We sell electronics teaching kits to schools and hobbyists, who build them themselves.
For our next course we need a small robot car kit built around a 51 (8051) microcontroller.

1. Volume: 10,000 kits a year. It is a cheap product, so cost decides wherever function does not.
2. We are a kit maker, packing a few parts of our own with bought ones. We can pay for one small tool at most. We have no assembly staff: the customer builds the car with a soldering iron and ordinary hand tools, without glue.
3. It must teach three things: lights, infrared remote control and obstacle avoidance.
4. The controller is the 40-pin part our course uses. Pupils must be able to replace it, and to load programs over a USB-B lead.
5. Supply is 6 V from AA cells, with about 3 W drawn in use and 3 hours from a set.
6. Ready to run, it fits in 160 mm wide, 200 mm long and 120 mm high, wires included, and weighs at most 500 g with cells.
7. It carries 0.2 kg of add-on modules. These take M3 screws at many different spacings.
8. With those modules it does 0.3 m/s on the level and climbs a 5 degree ramp.
9. It turns on the spot in a lane 220 mm wide.
10. Beginners' programs start and stop abruptly. The car must not end up on its back.
11. It senses a pale wall 80 mm ahead, and pupils can adjust the distance.
12. A later lesson counts wheel travel in steps of 12 mm or finer. The car must be ready for it, but the reader is sold separately.
13. A 5 N press down on the nose breaks nothing.
14. It is used indoors on dry, smooth floors. Pupils should see the drive and the wiring while it runs.

# The design

## What the numbers ask for

I take 430 g for the car and 200 g for modules: 0.63 kg, or 6.2 N. Coordinates run from the middle of the car, y rearward.

With rolling resistance at 3% of weight, a 5 degree ramp needs 6.2 × (0.087 + 0.03) = 0.72 N. On 65 mm tyres that is 0.72 × 32.5 / 2 = 12 N mm per wheel.

Three cases load the structure: a full-power start, a press on the nose, and modules on the top.

## Wheels and floors

| Choice | Option | Verdict |
|---|---|---|
| Drive | Two driven wheels, one caster | Chosen: turns on the spot with two motors |
| | Four driven wheels | Twice the motors, 4 A stalled, and tyres scrub in every turn |
| | Steered front axle | Cannot turn on the spot |
| Caster | In front | Chosen: it carries the nose in a hard stop |
| | At the tail | A hard stop pitches the nose down, with nothing to catch it |
| Floors | Two | Chosen |
| | One | At 160 mm wide, 108 mm is left between the tyres; an 86 mm board leaves 11 mm a side for modules |

The lower deck sits between the wheels. The upper one is a full 136 mm circle passing 5.75 mm above the tyres. Beside the board it leaves wings of 23 and 27 mm for modules. Being round, its tail never swings out past the tyres when the car spins.

The deck pillars are 25 mm long. Under the upper deck come 6 mm spacers, cells reaching 16.3 mm further down, and the caster's 2 mm screw heads: 24.3 mm in all. The next common length, 20 mm, would not hold this.

## Drive

I buy the common yellow gearmotor: 48 : 1, 200 rpm at 6 V, 80 N mm stalled, 20 N mm steady. The ramp's 12 N mm lies inside the steady figure. Free speed is π × 0.065 × 200 / 60 = 0.68 m/s. With cells down to 4.8 V it is still about 0.54 m/s.

The wheel's middle overhangs the root of the shaft's flats by 17 mm. At 3.1 N per wheel that is 53 N mm on a 10 mm³ section: 5 MPa in nylon, which is low. The caster is rated for 10 kg.

Each gearbox is pushed up against the lower deck, so the wheel load goes straight into the sheet. Two T-shaped tabs hang through the deck and clamp the gearbox between them with two M3 × 30 bolts. The tabs' bolt slots let the gearbox reach a deck 0.6 mm thicker or thinner. Low button heads leave about 1.5 mm to the rim.

The motors' end caps pass 1.2 mm under the deck, right below the rear pillars. The pillars' lower screws therefore have 0.8 mm heads; a 2 mm pan head would hold the gearbox off the deck.

## Keeping it off its back

Both motors at stall push with 2 × 80 / 32.5 = 4.9 N, more than the bare car's weight of 4.2 N. A careless start will lift the caster. Two measures answer this:

- **Weight forward.** The axle lies 5.5 mm behind the car's middle, and the battery holder hangs with its middle 26 mm ahead of the axle. I estimate the bare car's centre of mass at 10.6 mm ahead of the axle and 51 mm high, still to be tested. With modules centred 85 mm up, it moves to 9.0 mm ahead and 62 mm high. The caster then lifts at about 8 degrees.
- **Tail skids.** Two 35 mm nylon pillars with nylon screw heads stand 54.5 mm behind the axle, 6.75 mm off the floor. They touch at 7 degrees. The balance point is about 30 degrees bare, but only about 17 with modules. On the ramp the tyres touch 32.5 × 0.087 = 2.8 mm ahead of the axle, so a loaded car that climbs or stands there balances at only about 12 degrees: (9.0 − 2.8) / 29.5 = 0.21. If it rears, it leans 7 + 5 = 12 degrees and may stay up. With the axle 3 mm further back, its centre of mass would lie 11.3 mm ahead, and it would lean 13 degrees against a balance point of 16. Coming off the ramp, the skids need 57 × 0.087 = 5.0 mm, so they cannot be much longer.

The whole weight on the skids bends the lower deck where tab slots and nut windows leave 55 mm of width: 6.2 × 34 / (55 × 2² / 6) = 6 MPa.

## Nose, boards and wiring

The sensor board lies flat on the upper deck on one screw, with its diodes reaching 28 mm beyond the rim. That lets it see past the deck, and the car still spins within 206 mm. A 5 N press gives 5 × 17 / (12 × 1.6² / 6) = 17 MPa at the trimmer's holes, low for FR4. On the middle of one diode it would bend the leads: 5 × 8 / (2 × 0.56³ / 6) = 680 MPa, too much for soft wire. The diodes need a rest below them, which isn't in the model yet. In the deck, the press on the board's front edge gives 5 × 32 = 160 N mm across about 30 mm of sheet on the pillar line: 8 MPa before the slot ends add their share.

With the caster swung back, as after driving forward, it meets the floor 59 mm behind the press, and alone it would let the car tip. Two 40 mm nylon pillars under the front rim, outside the caster's swing, catch the nose after about 6 degrees. The press then turns the car over their front edges with 5 × 32 = 160 N mm, and its weight holds it with 4.2 × 51 = 214. Each takes up to 5 N, 10 mm from a deck pillar: 50 N mm on about 15 mm of sheet, or 5 MPa. These nose skids end 3.75 mm off the floor, and the ramp's foot needs 34 × 0.087 = 3.0. Screw heads under them, as at the tail, would leave only 1.75.

The main board, 86 × 80 mm, stands 8 mm above the deck, over the holder's nuts and the sensor's jumpers. The controller sits in a socket. A trimmer sets the sensing distance.

The battery plug has three ways and the motor plugs two, so a pupil cannot put 6 V into a motor socket by mistake. Motor leads rise through the rear side slots and are tied to the rear pillars, which keeps pulls off the motor tags. No wire crosses a moving joint.

## Who makes what

| Piece | Material | Process | What it asks of the shape |
|---|---|---|---|
| Two decks, four tabs | Clear acrylic, 2 mm extruded | Laser | Flat, with 3.4 mm holes for M3 |
| Two encoder discs | Black ABS | Moulded | All openings straight through |
| Two boards | FR4, 1.6 mm | Etched, drilled | Drilled for the leaded parts |
| Gearmotors, wheels, caster, holder | Various | Bought | Their standard faces |
| Pillars, skids, spacers | Nylon | Bought | M3 |

Laser cutting needs no tool, so the one tool we can afford goes to the disc. The disc must absorb infrared and grip a shaft, and clear sheet does neither well. Extruded acrylic holds its thickness within 0.2 mm, and the drive shows through it.

## Building and opening it

1. Press the discs on the gearmotors and solder both boards.
2. Screw the pillars to the lower deck, drop in the tabs and bolt up the gearmotors. Add caster and skids.
3. Fit sensor, holder, cells and main board to the upper deck.
4. Join the decks, thread and plug the leads, tie them, and press on the wheels.

## Check against the brief

| Target | Verdict |
|---|---|
| One small tool, hand tools, no glue | Met, except that soldering the motor driver by hand is to be tested |
| Lights, remote control, obstacle avoidance | Main parts provided; to be tested |
| Replaceable controller, USB-B | Controller met: socketed chip. USB-B socket fitted; loading programs to be tested |
| 6 V, 3 W, 3 h | Four cells; 3 h probably missed: alkaline AA gives 0.5 A × 3 h = 1.5 Ah only by falling to about 0.8 V each, and 3.2 V in all is too low for the controller. Question to the buyer: less draw, or other cells? Then to be tested |
| 160 × 200 × 120 mm | Met: 145 × 164 × about 108 with wire loops |
| 500 g | Met: about 430 g, estimated |
| 0.2 kg of modules | Strength met: modules, cells and board, about 4 N on a 106 mm span, give 4 × 106 / 4 / (62 × 2² / 6) = 3 MPa; even tripled at the slot ends, that is far below the 70 or so that breaks acrylic. Fit under load open: the caster's screws need lower heads, then a test. Spacings met: a lengthwise slot in each wing takes screws at any spacing up to 46 mm. Beside the board, the side slots' outer ends alone would give six, from 10 to 39 mm. Of the 5.75 mm above the tyres, screw ends and nuts in the wings may take 3.5 |
| 0.3 m/s | Met: about 0.5 with cells at 4.8 V |
| 5 degree ramp | Torque met; the caster lifts at about 8, to be tested. A loaded car that rears on the ramp may stay on its skids: 7 + 5 = 12 degrees is right at its balance point there. The axle must move 3 mm further back, which makes the turning circle 212 mm |
| 220 mm lane | Met: 206 mm. Each mm that the axle lay further back would add 2 |
| Not on its back | Skids touch at 7 degrees; abrupt starts to be tested |
| Wall at 80 mm | To be tested |
| 12 mm steps | Step met: 204 / 20 = 10.2 mm. The disc stands 1.2 mm from the gearbox, too close for a common forked reader; a reflective one is to be tested, and the lower deck still lacks screw holes for it |
| 5 N on the nose | Board met; diodes missed until they have a rest; slotted deck to be tested. With the caster swung back, the press rocks the car onto its nose skids, which hold it: 160 N mm against 214 |
| Visible drive and wiring | Partly met: the decks are clear, but the main board hides the gearboxes from above. Question to the buyer: is the view from behind enough? |
| Cheap | Not costed |

Weak spots, which I accept unless they are called open:

- Changing cells means removing four screws, with a spanner on each pillar, and lifting the upper deck. That is the price of carrying the cells low and forward.
- The cells clear the caster's screw heads by only about 0.7 mm, and the loaded upper deck sags by up to 4 × 106³ / (48 × 3000 × 62 × 2³ / 12) = 0.8 mm. This is open: 0.8 mm heads, as under the deck pillars, would make the gap 1.9.
- On the left, four of the five side slots end at the board's edge, so modules screwed to those four go on before the board.
- Both motors stalled, plus 0.15 A for the electronics, draw 2.15 A through a 2 A switch. The resettable fuse ahead of it trips at 1.8 A, so the overload ends once the fuse has warmed up; a 1.5 A fuse, which trips at about 3 A, would let the switch overheat. The fuse holds 0.9 A, and running takes 0.5, which leaves modules 0.4 A on the level. Programs should still ramp the motors and not hold them stalled: after a trip the car stands until it has been switched off and the fuse has cooled.
- The TB6612 motor driver comes only for surface mounting, with fine-pitch legs. It is the hardest soldering in the kit, and open: if pupils fail at it, a bought driver module with pins must replace it. Like the regulator, the fuse and the USB serial bridge, it is not in the CAD model.

Open points, none of them settled in the model that follows, and all holding up its release:

- To change: axle position, and with it the lower deck's wheel bays and the motor leads; the caster's screws; the diodes' rest; the reader's screw holes.
- To find out: the tests named above, the cost, and the buyer's answers on the view and the running time.

design.py (build123d, millimetres) builds the pieces and their assembly, and ends with product, the parts list, where each made piece names the folder of its shop programs. Its other words: bodies: what moves as one, the first standing still; joins: how the copies of a body hold; joints: a tree, each at 0 in the pose drawn; holds_by: the pair that keeps a setting, or hand, or load; stops: copies that meet at the end of a range; rolls: how it runs on the floor; cables: drawn only; order: each copy with the way it comes from, and how far; show: about six seconds of the product at work; along: threaded on before the wire is fixed; yearly: how many are made in a year; spec: the ratings, loads, sizes and flows of such a product; drives: what moves each axis; tools: tool points with their payload. Part 1 of 2:

FILE: design.py
"""Round two-deck 8051 robot car. The front is -y, the car's left is +x."""
import functools
import math

from build123d import *


ON = (Align.CENTER, Align.CENTER, Align.MIN)
UNDER = (Align.CENTER, Align.CENTER, Align.MAX)
SIDES = (1, -1)  # left, right
SCREW_L, BOLT_L, HOLDER_SCREW_L = 8, 30, 16  # the first leaves two diameters of thread in the nylon pillars
THIN_HEAD_D, THIN_HEAD_H = 6, 0.8  # the lower deck's screws: the rear ones lie between the deck and the motors' end caps
DRAFT = 1
M3, M3_HOLE, M3_CUT, NUT_H, LOCK_NUT_H, HEX_AF = 3, 3.2, 3.4, 2.4, 4, 5.5  # M3_CUT: holes and slots from the laser

# Wheels, bought with their tyres; z runs along the axle, outward from the tyre's middle
TYRE_R, TYRE_W, TYRE_CROWN, TYRE_WALL, TYRE_STRETCH = 32.5, 26, 0.9, 2, 0.5
TREAD_ROWS, TREAD_DEEP = 25, 0.8
TRACK, AXLE_Y, WHEEL_TURN = 119, 5.5, 34
LIP_R, LIP_Z, RIM_HALF, SEAT_R, BARREL_R, RING_R = 26.3, 11.3, 12.8, 24.7, 23, 21.3
SPOKES, SPOKE_TIP, SPOKE_ROOT, SPOKE_BACK, SPOKE_WALL = 5, 4.8, 8.6, 6, 1.3
DISH_R, DISH_FLOOR, CAP_R, DIMPLE_AT = 9, 7.6, 4.3, 15
HUB_R, HUB_END, HUB_RIBS = 4.4, -16.6, 3.5  # across the crush ribs, as in the standard TT wheel

# Standard TT gearmotor, 48 : 1, bought whole; z runs along the output shaft from the shells' joint, the motor lies at -x
BOX_W, BOX_HALF, BOX_NOSE, BOX_BACK, BOX_CORNER, BOX_SEAM = 22.5, 9.4, 11.3, -26.3, 4, 0.15
NECK_L, NECK_WALL = 11, 1.1
BOX_X = 32.1
BOLT_X, BOLT_PITCH, BOLT_HOLE, LUG_X, PEG_X = -20.5, 17.5, 3.1, 14.3, -11
SHELL_SCREWS, SHELL_SCREW_SEAT, SHELL_SCREW_WELL = [(-23, 4.9), (-23, -4.9)], 7.2, 4.5
SHELL_SCREW_D, SHELL_SCREW_L = 2.2, 13
HOOK_X, HOOK_L, HOOK_W, HOOK_H = -31, 3, 5, 1.2
SHAFT_D, SHAFT_FLATS, SHAFT_HALF, SHAFT_CORE, FLAT_L = 5.4, 3.7, 18.4, 1.8, 8  # standard TT shaft
PLAY, GRIP = 0.2, 0.08  # running and press fits of mouldings, on the diameter

# Its motor, size 130
CAN_D, CAN_FLATS, CAN_L, END_CAP_L, MOTOR_BOSS, MOTOR_SHAFT, MOTOR_TAG = 20.1, 15.1, 20, 5, 6.1, 2, 7.4
STRAP_T, STRAP_W, STRAP_BEND, STRAP_TIP, STRAP_HOLE = 0.5, 12.6, 1, -27.5, 6.4
STRAP_LATCH = HOOK_X + 0.3  # the window's front edge
STRAP_WINDOW = (HOOK_L + 0.9, HOOK_W + 0.6)
STRAP_BACK = BOX_BACK - CAN_L - END_CAP_L
NECK_HALF = CAN_FLATS / 2 + 0.05 + NECK_WALL
DISC_R, DISC_T, DISC_SLOTS, DISC_GAP = 12.5, 3, 20, 1.2

# Decks and motor tabs, of extruded sheet, which keeps its thickness within 0.2
SHEET, DECK_R, WAIST, WHEEL_BAY, HORN_R = 2, 68, 44.5, 38, 2.5
PILLAR_L, STUD_PILLAR_L, STUD_L, STUD_FLOOR, SPACER_L, SPACER_D = 25, 8, 5, 1, 6, 7
LEAD_HOLE, LEAD_HOLE_Y = 16, 18  # passes the battery's plug
LOWER_Z = TYRE_R + BOX_W / 2
UPPER_Z = LOWER_Z + SHEET + PILLAR_L
TOP_Z = UPPER_Z + SHEET
PILLARS = [(s * 32.5, y) for y in (-54, 52) for s in SIDES]
TAB_W, TAB_HEAD_W, TAB_HEAD_H, TAB_L, TAB_PLAY, TAB_FLOAT = 8, 13, 2.5, 27, 0.3, 0.8
TAB_Y = AXLE_Y - BOLT_X
TAB_XS = (BOX_X - BOX_HALF - SHEET, BOX_X + BOX_HALF)
# y, from x, to x. The first ends under the sensor, which is bolted to solid sheet; the second takes its header's tails
CROSS_SLOTS = [(-60.5, -1, 18.5), (-53.5, -21.5, 21.5), (-41.5, -15, 15), (44, -21.5, 21.5)]
SIDE_SLOTS = [(-23, 16, 45.5), (-7, 25, 45.5), (6, 25, 45.5), (16, 25, 45.5), (28, 25, 52.5)]  # the last passes the motor's leads
WING_SLOT_X, WING_SLOT_Y, WING_SLOT_L = 57, -3, 46  # lengthwise, for modules beside the main board

SKIDS, SKID_L = [(s * 11.5, 60) for s in SIDES], 35
NOSE_SKIDS, NOSE_SKID_L = [(s * 24, -58.5) for s in SIDES], 40  # outside the caster's swing; without feet, to clear the ramp's foot

# Caster, bought whole; its pieces have their origin on the floor under the swivel
SWIVEL_Y, SWIVEL_TURN, TRAIL, CASTER_R, CASTER_W = -40, 10, 13, 12.5, 13
CASTER_T, PLATE_W, PLATE_L, PLATE_HOLES, PLATE_HOLE = 1, 32, 38, (23, 29), 3.5
PLATE_Z = LOWER_Z - STUD_PILLAR_L - CASTER_T
PLATE_DISH, RACE_RISE, RACE_HALF, RACE_R, RACE_ROUND, SWIVEL_PLAY = 2.2, 1, 3, 7.5, 2.7, 0.25
FORK_TOP, FORK_R, FORK_W, FORK_EDGE, FORK_EYE, FORK_SKIRT, CUP_R, CUP_H = 29.8, 12, 17, 2.5, 4, 4.5, 11.5, 2.3
AXLE_D, KINGPIN_D, TENON_D, KINGPIN_HEAD, KINGPIN_HEAD_H, KINGPIN_EDGE, PEEN_D, PEEN_H = 4, 5.5, 4, 9, 1.6, 0.5, 6.2, 0.9
AXLE_HOLE, KINGPIN_HOLE, TENON_HOLE = AXLE_D + 0.1, KINGPIN_D + 0.2, TENON_D + 0.1
KINGPIN_SEAT, KINGPIN_SHOULDER = FORK_TOP - CASTER_T - SWIVEL_PLAY, PLATE_Z - PLATE_DISH
CASTER_HOLES = [(i * PLATE_HOLES[0] / 2, SWIVEL_Y + j * PLATE_HOLES[1] / 2) for j in (-1, 1) for i in SIDES]

# Battery holder, 4 x AA; z runs from its back toward the open side, which looks down
HOLDER_L, HOLDER_W, HOLDER_H, HOLDER_WALL, HOLDER_FLOOR, HOLDER_SHOULDER = 58, 63, 15, 1.4, 2, 4.5
HOLDER_Y = -20.5  # square and level, and forward to keep weight on the caster
CELL_D, CELL_L, CELL_PITCH, EYELET_T = 14.3, 50.3, 15.1, 0.6
CELL_Z = HOLDER_FLOOR + CELL_D / 2
CELLS = [((k - 1.5) * CELL_PITCH, 1 if k % 2 else -1) for k in range(4)]  # y, and the way the minus pole points
HOLDER_END = HOLDER_L / 2 - HOLDER_WALL
HOLDER_HOLES = [(i * 10, y) for y in (0, CELL_PITCH) for i in SIDES]  # the screws' heads lie between two cells, on the full floor
HOLDER_SEATS = [(x, y + HOLDER_Y) for x, y in HOLDER_HOLES]

# Boards, in the car's x and y
BOARD_T, PITCH, POST, POST_L, CONTACT_GRIP, TAIL = 1.6, 2.54, 0.64, 6, 0.03, 2.8
BOARD_Z = TOP_Z + STUD_PILLAR_L
BOARD_OUTLINE = [(-41, -47), (45, -47), (45, 23.5), (42, 23.5), (42, 33), (-38, 33), (-38, 23.5), (-41, 23.5)]
BOARD_HOLES = [(-18, -36), (24.5, -31), (35, -7), (28.5, 28), (-26, 28)]
SENSOR_X, SENSOR_W, SENSOR_FRONT, SENSOR_BACK = -8, 14, -86, -51.5
SENSOR_OUTLINE = [(SENSOR_X + s * SENSOR_W / 2, y) for s, y in ((-1, SENSOR_FRONT), (1, SENSOR_FRONT), (1, SENSOR_BACK), (-1, SENSOR_BACK))]
SENSOR_HOLE = (SENSOR_X, CROSS_SLOTS[0][0])
JUMPER_D, LEAD_D, TIE_Z = 1.2, 1.3, LOWER_Z + 13
LED_PITCH, HEADER_H, JUMPER_H, SHORT_PLUG_H, XH_PITCH, XH_PLUG_TOP, SOCKET_H, SWITCH_TRAVEL = 5.7, 2.5, 14, 9.2, 2.5, 9.5, 4.2, 4
MOTOR_PLUG_WAYS, BATTERY_WAYS = 2, 3  # the battery's plug, with its middle way empty, is too wide for a motor's socket


def row(count, pitch, hole, y=0):
    return [((k - (count - 1) / 2) * pitch, y, hole) for k in range(count)]


# Leads of the leaded parts, in the order of their pin numbers: x, y, hole
LEADS = {
    "led": row(2, PITCH, 0.9),
    "dip": row(20, PITCH, 0.8, -3 * PITCH) + row(20, PITCH, 0.8, 3 * PITCH)[::-1],
    "terminal": row(2, 5, 1.3),
    "usb": [(1.25, 6.85, 0.9), (-1.25, 6.85, 0.9), (-1.25, 4.85, 0.9), (1.25, 4.85, 0.9), *row(2, 12, 2.3, 2.15)],
    "elco": row(2, 5, 0.9),
    "switch": row(3, 3, 1, 1.5) + row(3, 3, 1, -1.5),
    "button": row(2, 6.5, 1, 2.25) + row(2, 6.5, 1, -2.25),
    "disc": row(2, 2.5, 0.8),
    "ldr": row(2, 3.4, 0.8),
    "receiver": row(3, PITCH, 0.9)[::-1],
    **{f"header{ways}": row(ways, PITCH, 1) for ways in (3, 4, 5)},
    "xh": row(MOTOR_PLUG_WAYS, XH_PITCH, 1),
    "xh_side": row(BATTERY_WAYS, XH_PITCH, 1),
    "ir": row(2, PITCH, 0.9),
    "trimmer": [(-2.5, 2.5, 1), (0, -2.5, 1), (2.5, 2.5, 1)],
}
# Reference: kind, x, y, turn
MAIN_PARTS = {
    **{f"D{k + 1}": ("led", -37.5 + k * LED_PITCH, -44, 270) for k in range(8)},
    "D9": ("led", 41, -14, 0), "D10": ("led", 36.3, 6.8, 0), "D11": ("led", -27.5, 7, 0),
    "D12": ("led", 39.2, 29.5, 0), "D13": ("led", -35, 29.5, 0),
    "U1": ("dip", 1, -16, 0), "U5": ("receiver", -26.5, -1, 0), "R20": ("ldr", -25.3, -38.6, 0),
    "C1": ("elco", 33.3, -28.3, 90), "C2": ("elco", -30.5, -32, 0), "C3": ("disc", 42.6, 13.3, 50),
    "SW1": ("switch", 41.7, -23.6, 90), "SW2": ("button", 39.6, 0, 0),
    "J1": ("xh_side", XH_PITCH / 2, 23.5, 0),
    "J2": ("terminal", 10.7, -42.7, 0), "J3": ("usb", 33.5, -41.9, 0),
    "J4": ("xh", 39, 22.2, 90), "J5": ("xh", -37.8, 16.5, 90),
    "J6": ("header3", -14, 1, 0), "J11": ("header5", -3.5, 1, 0), "J7": ("header4", 34.8, 13.4, 0), "J8": ("header4", 18, 22, 0),
    "J9": ("header4", 23.6, 13.4, 0), "J10": ("header4", 12.4, 13.4, 0),
}
SENSOR_PARTS = {
    "D1": ("ir", SENSOR_X + 3, SENSOR_FRONT + 2, 0), "Q1": ("ir", SENSOR_X - 4.2, SENSOR_FRONT + 2, 0),
    "RV1": ("trimmer", SENSOR_X - 3.1, SENSOR_FRONT + 14.5, 0), "J1": ("header3", SENSOR_X, SENSOR_BACK - 2.3, 0),
}


def on_board(part):
    """Where a leaded part stands in its board's plane."""
    _, x, y, turn = part
    return Location((x, y, 0), (0, 0, turn))


def lead_holes(parts):
    return [(*tuple((on_board(p) * Pos(x, y)).position)[:2], d) for p in parts.values() for x, y, d in LEADS[p[0]]]


# ---------------------------------------------------------------- decks

def lower_deck_outline():
    with BuildSketch() as deck:
        Circle(DECK_R)
        with Locations(*[(s * (WAIST + 20), 0) for s in SIDES]):
            Rectangle(40, 2 * WHEEL_BAY, mode=Mode.SUBTRACT)
        fillet([v for v in deck.vertices() if abs(v.X) > WAIST + 1], HORN_R)
        fillet([v for v in deck.vertices() if abs(abs(v.X) - WAIST) < 0.01], 1)
        spare = [(s * x, y) for x, y in ((21, 58.5), (32, 39), (32, -39), (39.5, 48.5), (39.5, -48.5)) for s in SIDES]
        with Locations(*PILLARS, *CASTER_HOLES, *SKIDS, *NOSE_SKIDS, *spare, (0, 62), (0, 52)):
            Circle(M3_CUT / 2, mode=Mode.SUBTRACT)
        with Locations((0, 38)):
            Circle(8, mode=Mode.SUBTRACT)  # for modules' leads
        for s in SIDES:
            with Locations((s * 19.5, AXLE_Y)):
                RectangleRounded(8, 19, 0.5, mode=Mode.SUBTRACT)  # the encoder disc and its reader
            with Locations((s * 14, AXLE_Y)):
                RectangleRounded(6, 7, 0.5, mode=Mode.SUBTRACT)
            with Locations((s * (TAB_XS[0] + SHEET / 2), TAB_Y)):
                Rectangle(SHEET + TAB_PLAY, TAB_W + TAB_PLAY, mode=Mode.SUBTRACT)
            with Locations((s * (TAB_XS[0] - 5.5), TAB_Y)):
                RectangleRounded(12, 10, 0.5, mode=Mode.SUBTRACT)  # the upper nut and its spanner
            with Locations((s * (TAB_XS[1] + 3), TAB_Y)):
                Rectangle(6 + TAB_PLAY, TAB_W + TAB_PLAY, mode=Mode.SUBTRACT)
    return deck.sketch


def upper_deck_outline():
    with BuildSketch() as deck:
        Circle(DECK_R)
        for y, start, end in CROSS_SLOTS + [(y, s * start, s * end) for y, start, end in SIDE_SLOTS for s in SIDES]:
            with Locations(((start + end) / 2, y)):
                SlotCenterToCenter(abs(end - start), M3_CUT, mode=Mode.SUBTRACT)
        with Locations(*[(s * 20, 58) for s in SIDES]):
            SlotCenterToCenter(6, M3_CUT, mode=Mode.SUBTRACT)
        with Locations(*[(s * WING_SLOT_X, WING_SLOT_Y) for s in SIDES]):
            SlotCenterToCenter(WING_SLOT_L, M3_CUT, 90, mode=Mode.SUBTRACT)
        spare = [(s * x, y) for x, y in ((24, -41.5), (40.5, -49.5), (40, 47)) for s in SIDES]
        with Locations(*PILLARS, *BOARD_HOLES[:2], *HOLDER_SEATS, SENSOR_HOLE, *spare):
            Circle(M3_CUT / 2, mode=Mode.SUBTRACT)
        with Locations((0, LEAD_HOLE_Y)):
            Circle(LEAD_HOLE / 2, mode=Mode.SUBTRACT)
    return deck.sketch


def motor_tab_outline():
    # T-shaped; y = 0 is the underside of its head
    with BuildSketch() as tab:
        Rectangle(TAB_HEAD_W, TAB_HEAD_H, align=(Align.CENTER, Align.MIN))
        Rectangle(TAB_W, TAB_L, align=(Align.CENTER, Align.MAX))
        fillet(tab.vertices().group_by(Axis.Y)[0], 3)
        fillet(tab.vertices().group_by(Axis.Y)[-1], 1)
        with Locations(*[(0, -SHEET - BOX_W / 2 + s * BOLT_PITCH / 2) for s in SIDES]):
            SlotCenterToCenter(TAB_FLOAT, M3_CUT, 90, mode=Mode.SUBTRACT)  # the gearbox is bolted up against a deck that is 0.6 thicker or thinner
    return tab.sketch


def make_lower_deck():
    with BuildPart() as deck:
        extrude(lower_deck_outline(), SHEET)
    return deck.part


def make_upper_deck():
    with BuildPart() as deck:
        extrude(upper_deck_outline(), SHEET)
    return deck.part


def make_motor_tab():
    with BuildPart() as tab:
        extrude(motor_tab_outline(), SHEET)
    return tab.part


# ---------------------------------------------------------------- gearmotor

def shaft_section(less=0):
    with BuildSketch() as section:
        Circle((SHAFT_D - less) / 2)
        Rectangle(SHAFT_D, SHAFT_FLATS - less, mode=Mode.INTERSECT)
    return section.sketch


def can_section(more=0):
    with BuildSketch() as section:
        Circle(CAN_D / 2 + more)
        Rectangle(CAN_D + 10, CAN_FLATS + 2 * more, mode=Mode.INTERSECT)
    return section.sketch


def make_output_shaft():
    with BuildPart() as shaft:
        Cylinder(SHAFT_D / 2, 2 * SHAFT_HALF)
        with Locations(*[(0, s * (SHAFT_FLATS / 2 + 1), end * SHAFT_HALF) for s in SIDES for end in SIDES]):
            Box(SHAFT_D, 2, 2 * FLAT_L, mode=Mode.SUBTRACT)
        chamfer(shaft.faces().sort_by(Axis.Z)[0].edges() + shaft.faces().sort_by(Axis.Z)[-1].edges(), 0.3)
        with Locations(*[(0, 0, end * SHAFT_HALF) for end in SIDES]):
            Cylinder(SHAFT_CORE / 2, 14, mode=Mode.SUBTRACT)
    return shaft.part


@functools.cache
def half_shell():
    """What base and cover share, from the joint at z = 0 to the outer face."""
    with BuildPart() as neck:
        extrude(Plane.YZ.offset(BOX_BACK + 1) * can_section(0.05 + NECK_WALL), -NECK_L - 1)
        with BuildSketch():
            with Locations((BOX_BACK, 0)):
                Rectangle(2 * NECK_L, 2 * BOX_W)
        extrude(amount=BOX_HALF, taper=DRAFT, mode=Mode.INTERSECT)
        with BuildSketch(Plane.XZ):  # strap hook, with a ramp toward the motor's end
            Polygon((HOOK_X, NECK_HALF), (HOOK_X, NECK_HALF + HOOK_H), (HOOK_X - 1, NECK_HALF + HOOK_H), (HOOK_X - HOOK_L, NECK_HALF), align=None)
        extrude(amount=HOOK_W / 2, both=True)
    with BuildPart() as shell:
        with BuildSketch() as outline:
            with Locations(((BOX_NOSE + BOX_BACK) / 2, 0)):
                Rectangle(BOX_NOSE - BOX_BACK, BOX_W)
            fillet(outline.vertices().group_by(Axis.X)[-1], BOX_CORNER)
        extrude(amount=BOX_HALF, taper=DRAFT)
        fillet(shell.faces().sort_by(Axis.Z)[-1].edges(), 0.5)
        chamfer(shell.faces().sort_by(Axis.Z)[0].edges(), BOX_SEAM)
        add(neck.part)
        extrude(Plane.YZ.offset(BOX_BACK) * can_section(0.05), -NECK_L - 1, mode=Mode.SUBTRACT)
        Cylinder((SHAFT_D + PLAY) / 2, BOX_HALF, align=ON, mode=Mode.SUBTRACT)
        with Locations(*[(BOLT_X, s * BOLT_PITCH / 2) for s in SIDES]):
            Cylinder(BOLT_HOLE / 2, BOX_HALF, align=ON, mode=Mode.SUBTRACT)
        with Locations(*SHELL_SCREWS):
            Cylinder(SHELL_SCREW_D / 2, SHELL_SCREW_SEAT, align=ON, mode=Mode.SUBTRACT)
    return shell.part


def make_gearbox_base():
    with BuildPart() as base:
        add(half_shell())
        with BuildSketch():  # nose lug
            with Locations((LUG_X, 0)):
                Circle(2.7)
                Rectangle(LUG_X - BOX_NOSE + 0.6, 5.4, align=(Align.MAX, Align.CENTER))
                Circle(M3 / 2, mode=Mode.SUBTRACT)
        extrude(amount=2.4)
        mirror(about=Plane.XY, mode=Mode.REPLACE)
    return base.part


def make_gearbox_cover():
    with BuildPart() as cover:
        add(half_shell())
        with Locations((0, 0, BOX_HALF)):
            Cylinder(4.5, 0.8, align=ON)
            Cylinder((SHAFT_D + PLAY) / 2, 0.8, align=ON, mode=Mode.SUBTRACT)
        with Locations((PEG_X, 0, BOX_HALF)):
            Cylinder(2, 2, align=ON)
        with Locations(*[(x, y, SHELL_SCREW_SEAT) for x, y in SHELL_SCREWS]):
            Cylinder(SHELL_SCREW_WELL / 2, BOX_HALF, align=ON, mode=Mode.SUBTRACT)
    return cover.part


def make_motor_strap():
    with BuildPart() as strap:
        with BuildSketch(Plane.XZ):
            for more, mode in ((STRAP_T, Mode.ADD), (0, Mode.SUBTRACT)):
                with Locations((STRAP_BACK - more, 0)):
                    RectangleRounded(50, 2 * (NECK_HALF + more), STRAP_BEND + more, align=(Align.MIN, Align.CENTER), mode=mode)
        extrude(amount=STRAP_W / 2, both=True)
        split(bisect_by=Plane.YZ.offset(STRAP_TIP), keep=Keep.BOTTOM)
        with Locations((STRAP_LATCH, 0)):
            Box(*STRAP_WINDOW, BOX_W, align=(Align.MAX, Align.CENTER, Align.CENTER), mode=Mode.SUBTRACT)
        with Locations(Location((STRAP_BACK, 0, 0), (0, 90, 0))):
            Cylinder(STRAP_HOLE / 2, 2, mode=Mode.SUBTRACT)
    return strap.part


def make_encoder_disc():
    with BuildPart() as disc:
        with BuildSketch():
            Circle(DISC_R)
            with PolarLocations(DISC_R - 3.2, DISC_SLOTS):
                Rectangle(4, 1.2, mode=Mode.SUBTRACT)
            add(shaft_section(GRIP), mode=Mode.SUBTRACT)
        extrude(amount=DISC_T)
        chamfer(disc.faces().sort_by(Axis.Z)[-1].inner_wires().sort_by(SortBy.LENGTH)[-1].edges(), 0.3)
    return disc.part


def make_motor_can():
    # z = 0 is its front face
    with BuildPart() as can:
        extrude(can_section(), -CAN_L)
        fillet(can.faces().sort_by(Axis.Z)[-1].edges(), 0.9)
    return can.part


def make_motor_end_cap():
    # With the rear bush, the shaft's end and two solder tags
    back = -CAN_L - END_CAP_L
    with BuildPart() as cap:
        extrude(Plane.XY.offset(-CAN_L) * can_section(), -END_CAP_L)
        fillet(cap.faces().sort_by(Axis.Z)[0].edges(), 0.8)
        with Locations((0, 0, back)):
            Cylinder(MOTOR_BOSS / 2, 2, align=UNDER)
            Cylinder(MOTOR_SHAFT / 2, 2.5, align=UNDER)
        with Locations(*[(s * MOTOR_TAG, 0, back) for s in SIDES]):
            Box(0.4, 2, 3, align=UNDER)
    return cap.part


# ---------------------------------------------------------------- drive wheel

def star_outline():
    """Hub ring and spokes, as they lie at the spokes' back."""
    with BuildSketch() as star:
        Circle(DISH_R + 2.3)
        with PolarLocations(0, SPOKES):
            Polygon((DISH_R, -SPOKE_ROOT / 2), (SEAT_R, -SPOKE_TIP / 2), (SEAT_R, SPOKE_TIP / 2), (DISH_R, SPOKE_ROOT / 2), align=None)
        fillet([v for v in star.vertices() if math.hypot(v.X, v.Y) < DISH_R + 3], 3)
    return star.sketch


def spoke_pockets():
    # The channels in the backs of the spokes
    start, end = DISH_R + 1.5, RING_R - 0.4
    half = [SPOKE_ROOT / 2 + (SPOKE_TIP - SPOKE_ROOT) / 2 * (r - DISH_R) / (SEAT_R - DISH_R) - SPOKE_WALL for r in (start, end)]
    with BuildPart() as pockets:
        with BuildSketch(Plane.XY.offset(SPOKE_BACK)) as plan:
            with PolarLocations(0, SPOKES):
                Polygon((start, -half[0]), (end, -half[1]), (end, half[1]), (start, half[0]), align=None)
            fillet(plan.vertices(), 0.6)
        extrude(amount=3.7, taper=2 * DRAFT)
    return pockets.part


def is_corner(part, edge):
    normals = [f.normal_at(edge @ 0.5) for f in part.faces() if any(edge.is_same(e) for e in f.edges())]
    return normals[0].dot(normals[-1]) < 0.5


def make_rim():
    lip_mid, face = (LIP_Z + RIM_HALF) / 2, RIM_HALF - 0.3
    with BuildPart() as spokes:
        extrude(Plane.XY.offset(SPOKE_BACK) * star_outline(), face - SPOKE_BACK, taper=2 * DRAFT)
        with BuildSketch(Plane.XZ):  # the spokes fall away toward the rim
            with BuildLine():
                Polyline((BARREL_R + 0.7, face - 1.7), (BARREL_R + 0.7, SPOKE_BACK), (0, SPOKE_BACK), (0, DISH_FLOOR), (DISH_R - 0.9, DISH_FLOOR), (DISH_R - 0.2, face - 0.4), (DISH_R + 0.2, face), (DISH_R + 2, face))
                TangentArc((DISH_R + 2, face), (BARREL_R + 0.7, face - 1.7), tangent=(1, 0))
            make_face()
        revolve(axis=Axis.Z, mode=Mode.INTERSECT)
        fillet([e for e in spokes.edges() if min((e @ 0).Z, (e @ 1).Z) > face - 2 and DISH_R + 1 < math.hypot(*tuple(e @ 0.5)[:2]) < BARREL_R and is_corner(spokes.part, e)], 0.6)
        with Locations((0, 0, face - 0.7)), PolarLocations(DIMPLE_AT, SPOKES):
            Cone(0.9, 1.3, 1, align=ON, mode=Mode.SUBTRACT)
    with BuildPart() as rim:
        with BuildSketch(Plane.XZ) as barrel:
            Polygon((BARREL_R + 0.4, -RIM_HALF), (LIP_R, -RIM_HALF), (LIP_R, -LIP_Z - 0.1), (SEAT_R, -LIP_Z), (SEAT_R, LIP_Z), (LIP_R, LIP_Z + 0.1), (LIP_R, RIM_HALF),
                    (BARREL_R + 0.2, RIM_HALF), (BARREL_R - 0.2, DISH_FLOOR), (RING_R + 0.1, DISH_FLOOR), (RING_R, SPOKE_BACK), (BARREL_R, SPOKE_BACK), align=None)
            fillet([v for v in barrel.vertices() if v.Y > lip_mid], 1)
            fillet([v for v in barrel.vertices() if v.Y < -lip_mid], 0.5)
        revolve(axis=Axis.Z)
        add(spokes.part)
        add(spoke_pockets(), mode=Mode.SUBTRACT)
        with Locations((0, 0, DISH_FLOOR)):
            Cone(CAP_R, CAP_R - 0.2, 1.8, align=ON)
            with PolarLocations(CAP_R + 2.2, SPOKES, 180 / SPOKES):
                Cone(0.7, 0.5, 0.6, align=ON)
        with Locations((0, 0, HUB_END)):
            Cone(HUB_R - 0.3, HUB_R, SPOKE_BACK - HUB_END, align=ON)
        with BuildPart(mode=Mode.PRIVATE) as gusset:
            with BuildSketch(Plane.XY.offset(SPOKE_BACK)):
                with Locations((HUB_R - 1, 0)):
                    Rectangle(DISH_R + 2 - HUB_R, 1.5, align=(Align.MIN, Align.CENTER))
            with BuildSketch(Plane.XY.offset(-8)):
                with Locations((HUB_R - 1, 0)):
                    Rectangle(1.2, 1.1, align=(Align.MIN, Align.CENTER))
            loft()
        with PolarLocations(0, SPOKES):
            add(gusset.part)
        socket = BOX_X + SHAFT_HALF - TRACK / 2
        extrude(Plane.XY.offset(HUB_END) * shaft_section(0.02), socket - HUB_END, mode=Mode.SUBTRACT)
        chamfer(rim.faces().sort_by(Axis.Z)[0].inner_wires()[0].edges(), 0.4)
        with Locations((0, 0, HUB_END + 1)), GridLocations(2, HUB_RIBS + 0.6, 2, 2):
            Cylinder(0.3, socket - HUB_END - 1, align=ON)
        with Locations((0, 0, socket)):
            Cone(1.6, 1.4, DISH_FLOOR - socket, align=ON, mode=Mode.SUBTRACT)
    return rim.part


def tyre_body(sunk=0):
    """The tyre without its hollow: over the blocks, or with the tread `sunk` to the grooves."""
    half, top, shoulder = TYRE_W / 2, TYRE_R - sunk, TYRE_R - TYRE_CROWN - sunk
    with BuildPart() as body:
        with BuildSketch(Plane.XZ):
            with BuildLine():
                for s in SIDES:
                    middle = Line((top, 0), (top - TYRE_CROWN / 3, s * 6.7))
                    TangentArc(middle @ 1, (shoulder, s * (half - 2.8)), tangent=middle % 1)
                    ThreePointArc((shoulder, s * (half - 2.8)), (TYRE_R - 2 - sunk / 3, s * (half - 0.8)), (TYRE_R - 4, s * half))
                    Polyline((TYRE_R - 4, s * half), (LIP_R + 0.9, s * half), (LIP_R + 0.4, s * (half - 0.4)), (LIP_R + 0.2, s * LIP_Z), (SEAT_R - TYRE_STRETCH, s * LIP_Z))
                Line((SEAT_R - TYRE_STRETCH, LIP_Z), (SEAT_R - TYRE_STRETCH, -LIP_Z))
            make_face()
        revolve(axis=Axis.Z)
    return body.part


def tyre_hollow():
    inside, bead = TYRE_R - TREAD_DEEP - TYRE_WALL, LIP_Z - TYRE_WALL
    with BuildPart() as hollow:
        with BuildSketch(Plane.XZ):
            with BuildLine():
                ThreePointArc((inside - 0.8, -bead), (inside, 0), (inside - 0.8, bead))
                for s in SIDES:
                    ThreePointArc((inside - 0.8, s * bead), (inside - 1.8, s * (bead + 0.9)), (LIP_R, s * bead))
                Polyline((LIP_R, bead), (0, bead), (0, -bead), (LIP_R, -bead))
            make_face()
        revolve(axis=Axis.Z)
    return hollow.part


def make_tyre():
    with BuildPart() as blocks:  # one row: a chevron of two blocks, and a shoulder block on each side
        with BuildSketch(Plane.YZ.offset(TYRE_R - 3)):
            for s in SIDES:
                lag = 0.6 * s
                Polygon(*[(y + lag, s * z) for y, z in ((4.4, 0.7), (1.4, 6), (-4.4, 6), (-1.4, 0.7))[::s]], align=None)
                Polygon(*[(y + lag, s * z) for y, z in ((1.6, 7.5), (1.9, 11.8), (-3.7, 11.8), (-4, 7.5))[::s]], align=None)
        extrude(amount=4, dir=(1, 0, 0))
        add(tyre_body(), rotation=(0, 0, 180), mode=Mode.INTERSECT)
    with BuildPart() as tyre:
        add(tyre_body(TREAD_DEEP))
        with PolarLocations(0, TREAD_ROWS, 180 / TREAD_ROWS):
            add(blocks.part)
        add(tyre_hollow(), mode=Mode.SUBTRACT)
    return tyre.part


# ---------------------------------------------------------------- caster

def plate_outline():
    with BuildSketch() as plate:
        Rectangle(PLATE_W, PLATE_L)
        with Locations((0, PLATE_L / 2 + 12.5), (0, -PLATE_L / 2 - 12.5)):
            Circle(14, mode=Mode.SUBTRACT)
        fillet([v for v in plate.vertices() if abs(v.X) > PLATE_W / 2 - 1], 4.3)
        fillet([v for v in plate.vertices() if abs(v.X) < 8], 8)
    return plate.sketch


def plate_section():
    """The sheet from the swivel's axis outward: the dish with the upper race, then the flat."""
    middle = PLATE_Z + CASTER_T / 2
    line = FilletPolyline([(r, middle + z) for r, z in ((0, -PLATE_DISH), (RACE_R - RACE_HALF, -PLATE_DISH), (RACE_R, RACE_RISE - PLATE_DISH),
                                                        (RACE_R + RACE_HALF, -PLATE_DISH), (14.5, 0), (PLATE_L, 0))], radius=RACE_ROUND, mode=Mode.PRIVATE)
    edges = [Edge.make_line((r, z - CASTER_T / 2), (r, z + CASTER_T / 2)) for r, z in ((0, middle - PLATE_DISH), (PLATE_L, middle))]
    for s in SIDES:
        for edge in line.edges():
            shifted = [edge @ t + (edge % t).cross(Vector(0, 0, s * math.copysign(CASTER_T / 2, (edge % t).X))) for t in (0, 0.5, 1)]
            edges.append(Edge.make_line(shifted[0], shifted[2]) if edge.geom_type == GeomType.LINE else Edge.make_three_point_arc(*shifted))
    return Plane.XZ * Face(Wire(edges))


def make_caster_plate():
    section = plate_section()
    with BuildPart() as plate:
        revolve(section, Axis.Z)
        extrude(plate_outline(), LOWER_Z, mode=Mode.INTERSECT)
        with GridLocations(*PLATE_HOLES, 2, 2):
            Cylinder(PLATE_HOLE / 2, LOWER_Z, align=ON, mode=Mode.SUBTRACT)
        Cylinder(TENON_HOLE / 2, LOWER_Z, align=ON, mode=Mode.SUBTRACT)
    return plate.part


def fork_form(inset=0):
    """The fork before trimming, as a solid: its outside, or with inset = CASTER_T its inside."""
    top = FORK_TOP - inset
    with BuildPart() as form:
        with BuildSketch() as plan:
            Circle(FORK_R - inset)
            Rectangle(FORK_W - 2 * inset, 4 * TRAIL, align=(Align.CENTER, Align.MAX))
            fillet([v for v in plan.vertices() if -FORK_R < v.Y < -1], 2 + inset)
        extrude(amount=top)
        fillet([e for e in form.edges().group_by(Axis.Z)[-1] if e.center().Y > 1 - 4 * TRAIL], FORK_EDGE - inset)
    return form.part


def fork_side():
    """The fork's outline seen along its axle."""
    with BuildSketch(Plane.YZ) as side:
        with Locations((-TRAIL, CASTER_R)):
            Circle(FORK_EYE)
        Polygon((-TRAIL - FORK_EYE, FORK_TOP + 3), (-TRAIL - FORK_EYE, CASTER_R), (-TRAIL, CASTER_R), (-TRAIL + FORK_EYE * math.sin(math.radians(43)), CASTER_R - FORK_EYE * math.cos(math.radians(43))),
                (7, FORK_TOP - FORK_SKIRT), (FORK_R + 1, FORK_TOP - FORK_SKIRT), (FORK_R + 1, FORK_TOP + 3), align=None)
    return side.sketch


def make_caster_fork():
    with BuildPart() as fork:
        add(fork_form())
        add(fork_form(CASTER_T), mode=Mode.SUBTRACT)
        extrude(fork_side(), FORK_R + 1, both=True, mode=Mode.INTERSECT)
        with BuildSketch(Plane.XZ):  # the cup of the lower race
            with BuildLine():
                outside = TangentArc((CUP_R - CUP_H, FORK_TOP - 0.1), (CUP_R, FORK_TOP + CUP_H), tangent=(1, 0.3))
                Polyline(outside @ 1, (CUP_R - 0.8, FORK_TOP + CUP_H), (RACE_R, FORK_TOP - 0.1), outside @ 0)
            make_face()
        revolve(axis=Axis.Z)
        Cylinder(KINGPIN_HOLE / 2, LOWER_Z, align=ON, mode=Mode.SUBTRACT)
        with Locations(Location((0, -TRAIL, CASTER_R), (0, 90, 0))):
            Cylinder(AXLE_HOLE / 2, 2 * FORK_W, mode=Mode.SUBTRACT)
    return fork.part


def make_kingpin():
    # Shoulder rivet, as set
    with BuildPart() as pin:
        with Locations((0, 0, KINGPIN_SEAT)):
            Cylinder(KINGPIN_HEAD / 2, KINGPIN_HEAD_H, align=UNDER)
            fillet(pin.edges().group_by(Axis.Z)[0], KINGPIN_EDGE)
            Cylinder(KINGPIN_D / 2, KINGPIN_SHOULDER - KINGPIN_SEAT, align=ON)
        with Locations((0, 0, KINGPIN_SHOULDER)):
            Cylinder(TENON_D / 2, CASTER_T, align=ON)
        with Locations((0, 0, KINGPIN_SHOULDER + CASTER_T)):
            Cylinder(PEEN_D / 2, PEEN_H, align=ON)
        fillet(pin.edges().group_by(Axis.Z)[-1], 0.6)
    return pin.part


def make_caster_wheel():
    half, hub, side_r, web, bore = CASTER_W / 2, FORK_W / 2 - CASTER_T - 0.3, 9.6, 1.7, (AXLE_D + PLAY) / 2
    with BuildPart() as wheel:
        with BuildSketch(Plane.XZ):
            with BuildLine():
                crown = TangentArc((CASTER_R, 0), (CASTER_R - 0.9, half - 2.2), tangent=(0, 1))
                TangentArc(crown @ 1, (side_r, half), tangent=crown % 1)
                Polyline((side_r, half), (side_r - 0.5, half), (side_r - 1.2, web), (4.4, web), (4.1, hub), (bore + 0.4, hub), (bore + 0.1, hub - 0.3), (bore, 0))
                mirror(about=Plane.XZ)
            make_face()
        revolve(axis=Axis.Z)
    return wheel.part


def make_caster_axle():
    """Semi-tubular rivet, as set."""
    with BuildPart() as axle:
        Cylinder(AXLE_D / 2, FORK_W)
        with Locations((0, 0, -FORK_W / 2)):
            Cylinder(3.5, 1.2, align=UNDER)
        fillet(axle.edges().group_by(Axis.Z)[0], 0.9)
        with Locations((0, 0, FORK_W / 2)):
            Cylinder(3.3, 1.3, align=ON)
        with Locations((0, 0, FORK_W / 2 - 2)):
            Cylinder(1.4, 4, align=ON, mode=Mode.SUBTRACT)
        fillet(axle.edges().group_by(Axis.Z)[-1], 0.85)
    return axle.part


# ---------------------------------------------------------------- battery holder

def polar(r, angle):
    return r * math.cos(angle), r * math.sin(angle)


def along_cell(x, y, way):
    return Location((x, y, CELL_Z), (0, 90 * way, 0))


def make_holder_tray():
    with BuildPart() as tray:
        Box(HOLDER_L, HOLDER_W, HOLDER_H, align=ON)
        fillet(tray.edges().filter_by(Axis.X).group_by(Axis.Z)[-1], HOLDER_SHOULDER)  # the side walls curl round the outer cells
        fillet(tray.faces().sort_by(Axis.X)[0].edges() + tray.faces().sort_by(Axis.X)[-1].edges(), 0.4)
        with Locations(*[along_cell(0, y, 1) for y, _ in CELLS]):
            Cylinder(CELL_D / 2, 2 * HOLDER_END, mode=Mode.SUBTRACT)
        with Locations((0, 0, CELL_Z - 2)):
            Box(2 * HOLDER_END, 3 * CELL_PITCH + CELL_D - 0.4, HOLDER_H, align=ON, mode=Mode.SUBTRACT)
        with Locations((0, 0, HOLDER_FLOOR)), GridLocations(2 * HOLDER_END - 16, 0, 2, 1):
            Box(16, HOLDER_W - 2 * HOLDER_WALL, HOLDER_H, align=ON, mode=Mode.SUBTRACT)
        with BuildSketch(Plane.XZ) as cuts:
            with Locations((0, HOLDER_H + 1)):
                Trapezoid(24, 7, 62, rotation=180, align=(Align.CENTER, Align.MIN))  # room for fingers
            fillet(cuts.vertices().group_by(Axis.Y)[0], 2)
            with Locations((0, HOLDER_H)), GridLocations(2 * HOLDER_END - 1.6, 0, 2, 1):
                SlotOverall(15, 1.5, 90)  # slits that let the walls spring
        extrude(amount=HOLDER_W, both=True, mode=Mode.SUBTRACT)
        with Locations(*[along_cell(s * HOLDER_L / 2, y, 1) for y, _ in CELLS for s in SIDES]):
            Cylinder(4, 1, mode=Mode.SUBTRACT)
            Cylinder(0.5, 4, mode=Mode.SUBTRACT)
        with Locations(*[along_cell(-way * HOLDER_L / 2, y, 1) for y, way in CELLS]):
            Cylinder(1.2, 4, mode=Mode.SUBTRACT)
        with Locations(*[(x, y, HOLDER_FLOOR) for x, y in HOLDER_HOLES]):
            Cylinder(M3_HOLE / 2, HOLDER_FLOOR, align=UNDER, mode=Mode.SUBTRACT)
            Cylinder(3.2, HOLDER_H, align=ON, mode=Mode.SUBTRACT)
    return tray.part


def make_holder_eyelet():
    """Plus contact; z = 0 is the inside of the end wall, +z outward."""
    with BuildPart() as eyelet:
        Cylinder(3, EYELET_T, align=UNDER)
        Cylinder(1.2, HOLDER_WALL - 0.5, align=ON)
        with Locations((0, 0, HOLDER_WALL - 0.5)):
            Cylinder(2, 0.5, align=ON)
        Cylinder(1, HOLDER_WALL, align=ON, mode=Mode.SUBTRACT)
        fillet(eyelet.edges().group_by(Axis.Z)[-1], 0.3)
    return eyelet.part


def make_holder_spring():
    # Minus contact, a conical coil, 9 long when free, that presses the cell on its eyelet; z = 0 is the end wall
    wire = 0.6
    fitted = 2 * HOLDER_END - EYELET_T - CELL_L - wire + 0.2
    points = [(*polar(4.4 - 2.2 * k / 12, k * math.pi / 2), wire / 2 + fitted * k / 12) for k in range(13)]
    with BuildPart() as spring:
        with BuildLine() as coil:
            arc = ThreePointArc(points[0], (*polar(4.3, math.pi / 4), wire / 2 + fitted / 24), points[1])
            start = Plane(arc @ 0, z_dir=arc % 0)
            for point in points[2:]:
                arc = TangentArc(arc @ 1, point, tangent=arc % 1)
        with BuildSketch(start):
            Circle(wire / 2)
        sweep(path=coil.line)
        with Locations((-1.4, 0, 0)):
            Box(5.9, 2.8, wire - 0.1, align=(Align.MIN, Align.CENTER, Align.MIN))  # tag
        Cylinder(0.51, HOLDER_WALL - 0.4, align=UNDER)  # the tail, through the end wall
    return spring.part


def make_cell():
    """IEC LR6."""
    with BuildPart() as cell:
        Cylinder(CELL_D / 2, CELL_L - 1.2, align=ON)
        chamfer(cell.edges().filter_by(GeomType.CIRCLE), 0.4)
        Cylinder(2.55, CELL_L, align=ON)
    return cell.part


# ---------------------------------------------------------------- fasteners

def make_pan_screw(length, d=M3, head=5.5, high=2):
    with BuildPart() as screw:
        Cylinder(head / 2, high, align=ON)
        fillet(screw.edges().group_by(Axis.Z)[-1], 0.55 * high)
        Cylinder(d / 2, length, align=UNDER)
        chamfer(screw.edges().group_by(Axis.Z)[0], 0.12 * d)
        with Locations((0, 0, high)), PolarLocations(0, 2, angular_range=180):
            Box(0.52 * head, 0.22 * d, 0.6 * high, align=UNDER, mode=Mode.SUBTRACT)
    return screw.part


def make_button_screw(length):
    with BuildPart() as screw:
        Cone(2.85, 1.4, 1.65, align=ON)
        Cylinder(M3 / 2, length, align=UNDER)
        with BuildSketch(Plane.XY.offset(0.6)):
            RegularPolygon(1, 6, major_radius=False)
        extrude(amount=2, mode=Mode.SUBTRACT)
    return screw.part


def hexagon(length):
    with BuildPart() as bar:
        with BuildSketch():
            RegularPolygon(HEX_AF / 2, 6, major_radius=False)
        extrude(amount=length)
        with BuildSketch(Plane.XZ) as corners:
            Rectangle(HEX_AF / 2 + 0.5, length, align=Align.MIN)
            chamfer(corners.vertices().group_by(Axis.X)[-1], 0.4)
        revolve(axis=Axis.Z, mode=Mode.INTERSECT)
    return bar.part


def make_tapped_pillar(length):
    """Hexagon with M3 right through: a nut, or a female pillar."""
    with BuildPart() as pillar:
        add(hexagon(length))
        Cylinder(M3 / 2, length, align=ON, mode=Mode.SUBTRACT)
    return pillar.part


def make_lock_nut():
    with BuildPart() as nut:
        add(hexagon(NUT_H))
        Cylinder(2.6, LOCK_NUT_H, align=ON)
        fillet(nut.edges().group_by(Axis.Z)[-1], 0.5)
        Cylinder(M3 / 2, LOCK_NUT_H, align=ON, mode=Mode.SUBTRACT)
    return nut.part


def make_spacer():
    with BuildPart() as spacer:
        Cylinder(SPACER_D / 2, SPACER_L, align=ON)
        Cylinder(M3_HOLE / 2, SPACER_L, align=ON, mode=Mode.SUBTRACT)
    return spacer.part


def make_cable_tie():
    # Drawn tight round a deck pillar and a motor's two leads, and cut off at its head
    with BuildSketch() as bundle:
        RegularPolygon(HEX_AF / 2, 6, major_radius=False)
        Rectangle(HEX_AF * math.tan(math.pi / 6), HEX_AF / 2 + LEAD_D, align=(Align.CENTER, Align.MIN))
    with BuildPart() as tie:
        with BuildSketch():
            offset(bundle.sketch, 1)
            with Locations((0, -HEX_AF / 2)):
                RectangleRounded(4.4, 4, 0.5, align=(Align.CENTER, Align.MAX))
            add(bundle.sketch, mode=Mode.SUBTRACT)
        extrude(amount=1.25, both=True)
    return tie.part


def make_studded_pillar():
    with BuildPart() as pillar:
        add(hexagon(STUD_PILLAR_L))
        Cylinder(M3 / 2, STUD_L, align=UNDER)
        chamfer(pillar.edges().group_by(Axis.Z)[0], 0.4)
        with Locations((0, 0, STUD_FLOOR)):
            Cylinder(M3 / 2, STUD_PILLAR_L, align=ON, mode=Mode.SUBTRACT)
    return pillar.part


# ---------------------------------------------------------------- boards and their leaded parts; a part's z = 0 is the board's top

def board_outline(corners):
    with BuildSketch() as plan:
        Polygon(*corners, align=None)
        fillet(plan.vertices(), 1)
    return plan.sketch


def bare_board(corners, screws, parts):
    with BuildPart() as board:
        with BuildSketch():
            add(board_outline(corners))
            with Locations(*screws):
                Circle(M3_HOLE / 2, mode=Mode.SUBTRACT)
            holes = lead_holes(parts)
            for size in {d for _, _, d in holes}:
                with Locations(*[(x, y) for x, y, d in holes if d == size]):
                    Circle(size / 2, mode=Mode.SUBTRACT)
        extrude(amount=BOARD_T)
    return board.part


def make_main_board():
    return bare_board(BOARD_OUTLINE, BOARD_HOLES, MAIN_PARTS)


def make_sensor_board():
    return bare_board(SENSOR_OUTLINE, [SENSOR_HOLE], SENSOR_PARTS)


def leads(kind, top=0.5, which=slice(None)):
    """A part's leads, soldered in their holes and clipped."""
    with BuildPart() as wires:
        for x, y, hole in LEADS[kind][which]:
            with Locations((x, y, -TAIL)):
                Box(POST * hole, POST * hole, TAIL + top, align=ON)
    return wires.part


def lens(flange=True, length=8.6):
    with BuildPart() as body:
        Cylinder(2.5, length, align=ON)
        fillet(body.edges().group_by(Axis.Z)[-1], 2.4)
        if flange:
            Cylinder(2.9, 1, align=ON)
    return body.part


def make_led(flange=True):
    with BuildPart() as led:
        add(lens(flange))
        add(leads("led"))
    return led.part


def make_infrared_diode():
    """5 mm, with its leads bent so that it looks ahead."""
    high, ahead = 1.6, 3.5
    with BuildPart() as diode:
        with Locations(Location((0, -ahead, high), (90, 0, 0))):
            add(lens())
        add(leads("ir", high))
        with Locations(*[(x, 0.28, high) for x, _, _ in LEADS["ir"]]):
            Box(0.56, ahead + 0.5, 0.56, align=(Align.CENTER, Align.MAX, Align.CENTER))
    return diode.part


def make_chip_socket():
    with BuildPart() as socket:
        Box(20 * PITCH, 7 * PITCH, SOCKET_H, align=ON)
        with GridLocations(16, 0, 3, 1):
            Box(13, 10, SOCKET_H, align=ON, mode=Mode.SUBTRACT)
        add(leads("dip"))
        with Locations(*[(x, y, 1) for x, y, _ in LEADS["dip"]]):
            Box(0.5, 0.3 - CONTACT_GRIP, SOCKET_H, align=ON, mode=Mode.SUBTRACT)
    return socket.part


def make_controller_body():
    with BuildPart() as body:
        with BuildSketch(Plane.XY.offset(SOCKET_H + 2.4)):
            Rectangle(52, 13.8)
        extrude(amount=1.9, both=True, taper=7)
        with Locations((-26, 0, SOCKET_H + 3.5)):
            Cylinder(1.6, 1, align=ON, mode=Mode.SUBTRACT)
    return body.part


def make_controller_legs():
    with BuildPart() as leg:
        with BuildSketch(Plane.YZ):
            Polygon((-0.72, 2.25), (-0.15, 2.25), (-0.15, 0), (0.15, 0), (0.15, 2.2), (-0.2, 2.55), (-0.72, 2.55), align=None)
        extrude(amount=0.65, both=True)
        Box(0.5, 0.3, SOCKET_H - 1.2, align=UNDER)
    with BuildPart() as legs:
        with Locations(*[Location((x, y, SOCKET_H), (0, 0, 0 if y > 0 else 180)) for x, y, _ in LEADS["dip"]]):
            add(leg.part)
    return legs.part


def terminal_cages():
    with BuildPart() as cages:
        with Locations(*[(x, 0, 1) for x, _, _ in LEADS["terminal"]]):
            Box(3.4, 5.6, 4.6, align=ON)
            Cylinder(1.7, 8.2, align=ON)
        add(leads("terminal", 1))
    return cages.part


def make_terminal_body():
    with BuildPart() as body:
        with BuildSketch(Plane.YZ):
            Polygon((-3.8, 0), (3.8, 0), (3.8, 6), (2.4, 10), (-2.8, 10), (-3.8, 6.4), align=None)
        extrude(amount=5, both=True)
        with Locations((5, 2.4, 0)):
            Box(1, 1.2, 6, align=ON)  # tongue and groove that chain such blocks
        with Locations((-5, 2.4, 0)):
            Box(1, 1.2, 6, align=ON, mode=Mode.SUBTRACT)
        add(terminal_cages(), mode=Mode.SUBTRACT)
        with Locations(*[(x, 0, 1) for x, _, _ in LEADS["terminal"]]):
            Cylinder(1.7, 10, align=ON, mode=Mode.SUBTRACT)
            Box(3.4, 5, 4.6, align=(Align.CENTER, Align.MAX, Align.MIN), mode=Mode.SUBTRACT)
        with Locations(*[(x, -2.8, 0) for x, _, _ in LEADS["terminal"]]):
            Box(3.4, 2, 2, align=(Align.CENTER, Align.MAX, Align.MIN), mode=Mode.SUBTRACT)  # the mouths run down to the board
    return body.part


def make_terminal_clamps():
    with BuildPart() as clamps:
        add(terminal_cages())
        with Locations(*[(x, -0.5, 1.4) for x, _, _ in LEADS["terminal"]]):
            Box(2.6, 5, 2, align=ON, mode=Mode.SUBTRACT)
        with Locations(*[(x, 0, 8.4) for x, _, _ in LEADS["terminal"]]):
            Box(4, 0.6, 1, align=ON, mode=Mode.SUBTRACT)
    return clamps.part


USB_W, USB_H, USB_L, USB_SKIN, USB_MOUTH_W = 12, 11, 16.3, 0.4, 8.45  # USB 2.0 type B receptacle
USB_SEAM, USB_SPRING_W, USB_SPRING_L = 0.15, 3, 6
USB_DOVETAIL = [(-7.6, 10.2), (-5.4, 7.8), (-4.1, 7.8), (-3.9, 8.5), (-3.2, 8.5), (-3.4, 7.4), (-1.6, 7.4), (-1.8, 8.5), (-1.1, 8.5), (-0.9, 7.8), (0.6, 7.8), (1.2, 9.7), (4, 9.7)]  # y, z


def usb_mouth():
    with BuildSketch(Plane.XZ.offset(USB_L / 2)) as mouth:
        with Locations((0, USB_H / 2)):
            Rectangle(USB_MOUTH_W, 7.78)
        chamfer(mouth.vertices().group_by(Axis.Y)[-1], 1.5)
    return mouth.sketch


def usb_springs():
    """The shell's two tongues, folded into the mouth's sides."""
    with BuildPart() as springs:
        with Locations((0, -USB_L / 2, USB_H / 2)), GridLocations(USB_MOUTH_W + USB_SKIN, 0, 2, 1):
            Box(USB_SKIN, USB_SPRING_L, USB_SPRING_W, align=(Align.CENTER, Align.MIN, Align.CENTER))
    return springs.part


def make_usb_shell():
    with BuildSketch(Plane.YZ.offset(USB_W / 2)) as seams:  # the top's dovetail, and the edge of the back's flap
        for start, end in [*zip(USB_DOVETAIL, USB_DOVETAIL[1:]), ((4, 0.4), (4, 10.3)), ((4, 9.7), (7.9, 9.7))]:
            SlotCenterPoint((Vector(start) + Vector(end)) / 2, end, USB_SEAM)
        with Locations((5.6, 2), (5.6, 8.5)):
            Circle(0.45)  # dimples
    with BuildPart() as grooves:
        extrude(seams.sketch, USB_SEAM, both=True)
        mirror(about=Plane.YZ)
    with BuildPart() as shell:
        Box(USB_W, USB_L, USB_H, align=ON)
        fillet(shell.edges().filter_by(Axis.Y), 0.5)
        with Locations((0, USB_SKIN, 0)):
            Box(USB_W - 2 * USB_SKIN, USB_L, USB_H - USB_SKIN, align=ON, mode=Mode.SUBTRACT)
        extrude(usb_mouth(), -1, mode=Mode.SUBTRACT)
        with Locations((0, 2.5, 2.6), (0, 2.5, 8.1), (0, 6.3, 5.4)):
            Box(USB_W, 1.8, 1.8, mode=Mode.SUBTRACT)  # lances that hold the insert
        add(grooves.part, mode=Mode.SUBTRACT)
        add(usb_springs())
        with Locations(*[(x * (1 - USB_SKIN / USB_W), y, 0.6) for x, y, _ in LEADS["usb"][4:]]):
            Box(USB_SKIN, 2, TAIL + 1.2, align=UNDER)
    return shell.part


def make_usb_insert():
    with BuildPart() as insert:
        with Locations((0, USB_SKIN / 2, 0)):
            Box(USB_W - 2 * USB_SKIN, USB_L - USB_SKIN, USB_H - USB_SKIN, align=ON)
        extrude(usb_mouth(), -9, mode=Mode.SUBTRACT)
        add(usb_springs(), mode=Mode.SUBTRACT)
        with Locations((0, -USB_L / 2 + 0.6, USB_H / 2)):
            Box(5.6, 9, 3.2, align=(Align.CENTER, Align.MIN, Align.CENTER))
        add(leads("usb", which=slice(4)))
    return insert.part


def make_electrolytic():
    with BuildPart() as can:
        Cylinder(5, 17, align=ON)
        fillet(can.edges().filter_by(GeomType.CIRCLE), 0.7)
        with Locations((0, 0, 2.4)):
            Torus(5.4, 0.8, mode=Mode.SUBTRACT)
        with Locations((0, 0, 16.8)):
            Cylinder(3.6, 1, align=ON, mode=Mode.SUBTRACT)
            with PolarLocations(0, 2, angular_range=180):
                Box(6.4, 0.3, 0.4, mode=Mode.SUBTRACT)  # vent
        add(leads("elco"))
    return can.part

def make_switch_frame():
    with BuildPart() as frame:
        Box(12.7, 6, 4.8, align=ON)
        fillet(frame.edges().filter_by(Axis.Y).group_by(Axis.Z)[-1], 0.4)
        with Locations((0, 3, 4.8)):
            Box(11.9, 3.6, 1, mode=Mode.SUBTRACT)  # the cover stops short of its two end plates
        with Locations((0, -3, 2.4)):
            Box(3.5 + SWITCH_TRAVEL, 2.4, 3.1, mode=Mode.SUBTRACT)
        with Locations((0, -1, 2.4)):
            Box(6 + SWITCH_TRAVEL, 2.6, 3.7, mode=Mode.SUBTRACT)
        add(leads("switch"))
    return frame.part


def make_switch_slider():
    with BuildPart() as slider:
        with Locations((-SWITCH_TRAVEL / 2, -1, 2.4)):
            Box(6, 2.5, 3.6)
            Box(3.4, 7.5, 3, align=(Align.CENTER, Align.MAX, Align.CENTER))
    return slider.part


def make_reset_button():
    with BuildPart() as button:
        Box(6, 6, 3.5, align=ON)
        Cylinder(1.7, 5, align=ON)
        with Locations((0, 0, 3.5)), GridLocations(4.4, 4.4, 2, 2):
            Cylinder(0.45, 0.3, align=ON)
        add(leads("button", 1.8))
    return button.part


def make_disc_capacitor():
    with BuildPart() as disc:
        with Locations(Location((0, 0, 3.4), (90, 0, 0))):
            Cylinder(2.3, 1.8)
        fillet(disc.edges().filter_by(GeomType.CIRCLE), 0.8)
        add(leads("disc", 2.6))
    return disc.part


def make_photoresistor():
    with BuildPart() as cell:
        with BuildSketch(Plane.XY.offset(6.4)):
            Circle(2.5)
            Rectangle(5, 4.2, mode=Mode.INTERSECT)
        extrude(amount=1.8)
        add(leads("ldr", 6.5))
    return cell.part


def make_remote_receiver():
    with BuildPart() as receiver:
        with Locations((0, 0, 1)):
            Box(6, 3.9, 6.95, align=ON)
        with Locations((0, 1.6, 5)):
            Sphere(2.05)
        add(leads("receiver", 1.2))
    return receiver.part


def make_header_bar(ways):
    with BuildPart() as bar:
        with BuildSketch():
            with GridLocations(PITCH, 0, ways, 1):
                RectangleRounded(PITCH + 0.1, PITCH, 0.5)
                Rectangle(POST - CONTACT_GRIP, POST - CONTACT_GRIP, mode=Mode.SUBTRACT)
        extrude(amount=HEADER_H)
    return bar.part


def make_header_pins(ways):
    return leads(f"header{ways}", HEADER_H + POST_L)


def make_header_pin():
    with BuildPart() as pin:
        with Locations((0, 0, -TAIL)):
            Box(POST, POST, TAIL + HEADER_H + POST_L, align=ON)
        chamfer(pin.edges().group_by(Axis.Z)[-1], 0.15)
    return pin.part


def make_jumper_plug(ways, high=JUMPER_H):
    """Crimp housings side by side; z = 0 seats on the header's bar."""
    with BuildPart() as plug:
        with BuildSketch():
            with GridLocations(PITCH, 0, ways, 1):
                RectangleRounded(PITCH + 0.1, PITCH, 0.35)
        extrude(amount=high)
        with GridLocations(PITCH, 0, ways, 1):
            Box(POST - CONTACT_GRIP, POST - CONTACT_GRIP, high, align=ON, mode=Mode.SUBTRACT)
        if high > POST_L:
            with Locations((0, 0, POST_L - 0.5)), GridLocations(PITCH, 0, ways, 1):
                Box(1.6, 1.6, high, align=ON, mode=Mode.SUBTRACT)
            with Locations((0, -PITCH / 2, high / 2)), GridLocations(PITCH, 0, ways, 1):
                Box(1.2, 0.6, 2.4, mode=Mode.SUBTRACT)  # latch windows
    return plug.part


XH_END, XH_W, XH_H, XH_WALL, XH_FLOOR = 2.45, 5.75, 7, 0.8, 1.8  # JST XH
XH_SIDE = Location((0, 2, XH_W / 2), (-90, 0, 0))


def xh_length(ways):
    return (ways - 1) * XH_PITCH + 2 * XH_END


def xh_shroud(ways):
    length = xh_length(ways)
    with BuildPart() as shroud:
        Box(length, XH_W, XH_H, align=ON)
        with Locations((0, 0, XH_FLOOR)):
            Box(length - 2 * XH_WALL, XH_W - 2 * XH_WALL, XH_H, align=ON, mode=Mode.SUBTRACT)
        with Locations((0, -XH_W / 2, 3)), GridLocations(length - 4, 0, 2, 1):
            Box(1, 2, XH_H, align=ON, mode=Mode.SUBTRACT)  # keyways
        with GridLocations(XH_PITCH, 0, ways, 1):
            Box(POST, POST, XH_H - 1, align=ON)
    return shroud.part


def make_motor_socket():
    with BuildPart() as socket:
        add(xh_shroud(MOTOR_PLUG_WAYS))
        add(leads("xh"))
    return socket.part


def make_battery_socket():
    with BuildPart() as socket:
        with Locations(XH_SIDE):
            add(xh_shroud(BATTERY_WAYS))
        add(leads("xh_side", XH_W / 2 + POST / 2))
        with Locations(*[(x, 1.1, XH_W / 2) for x, _, _ in LEADS["xh_side"]]):
            Box(POST, 2.2, POST)
    return socket.part
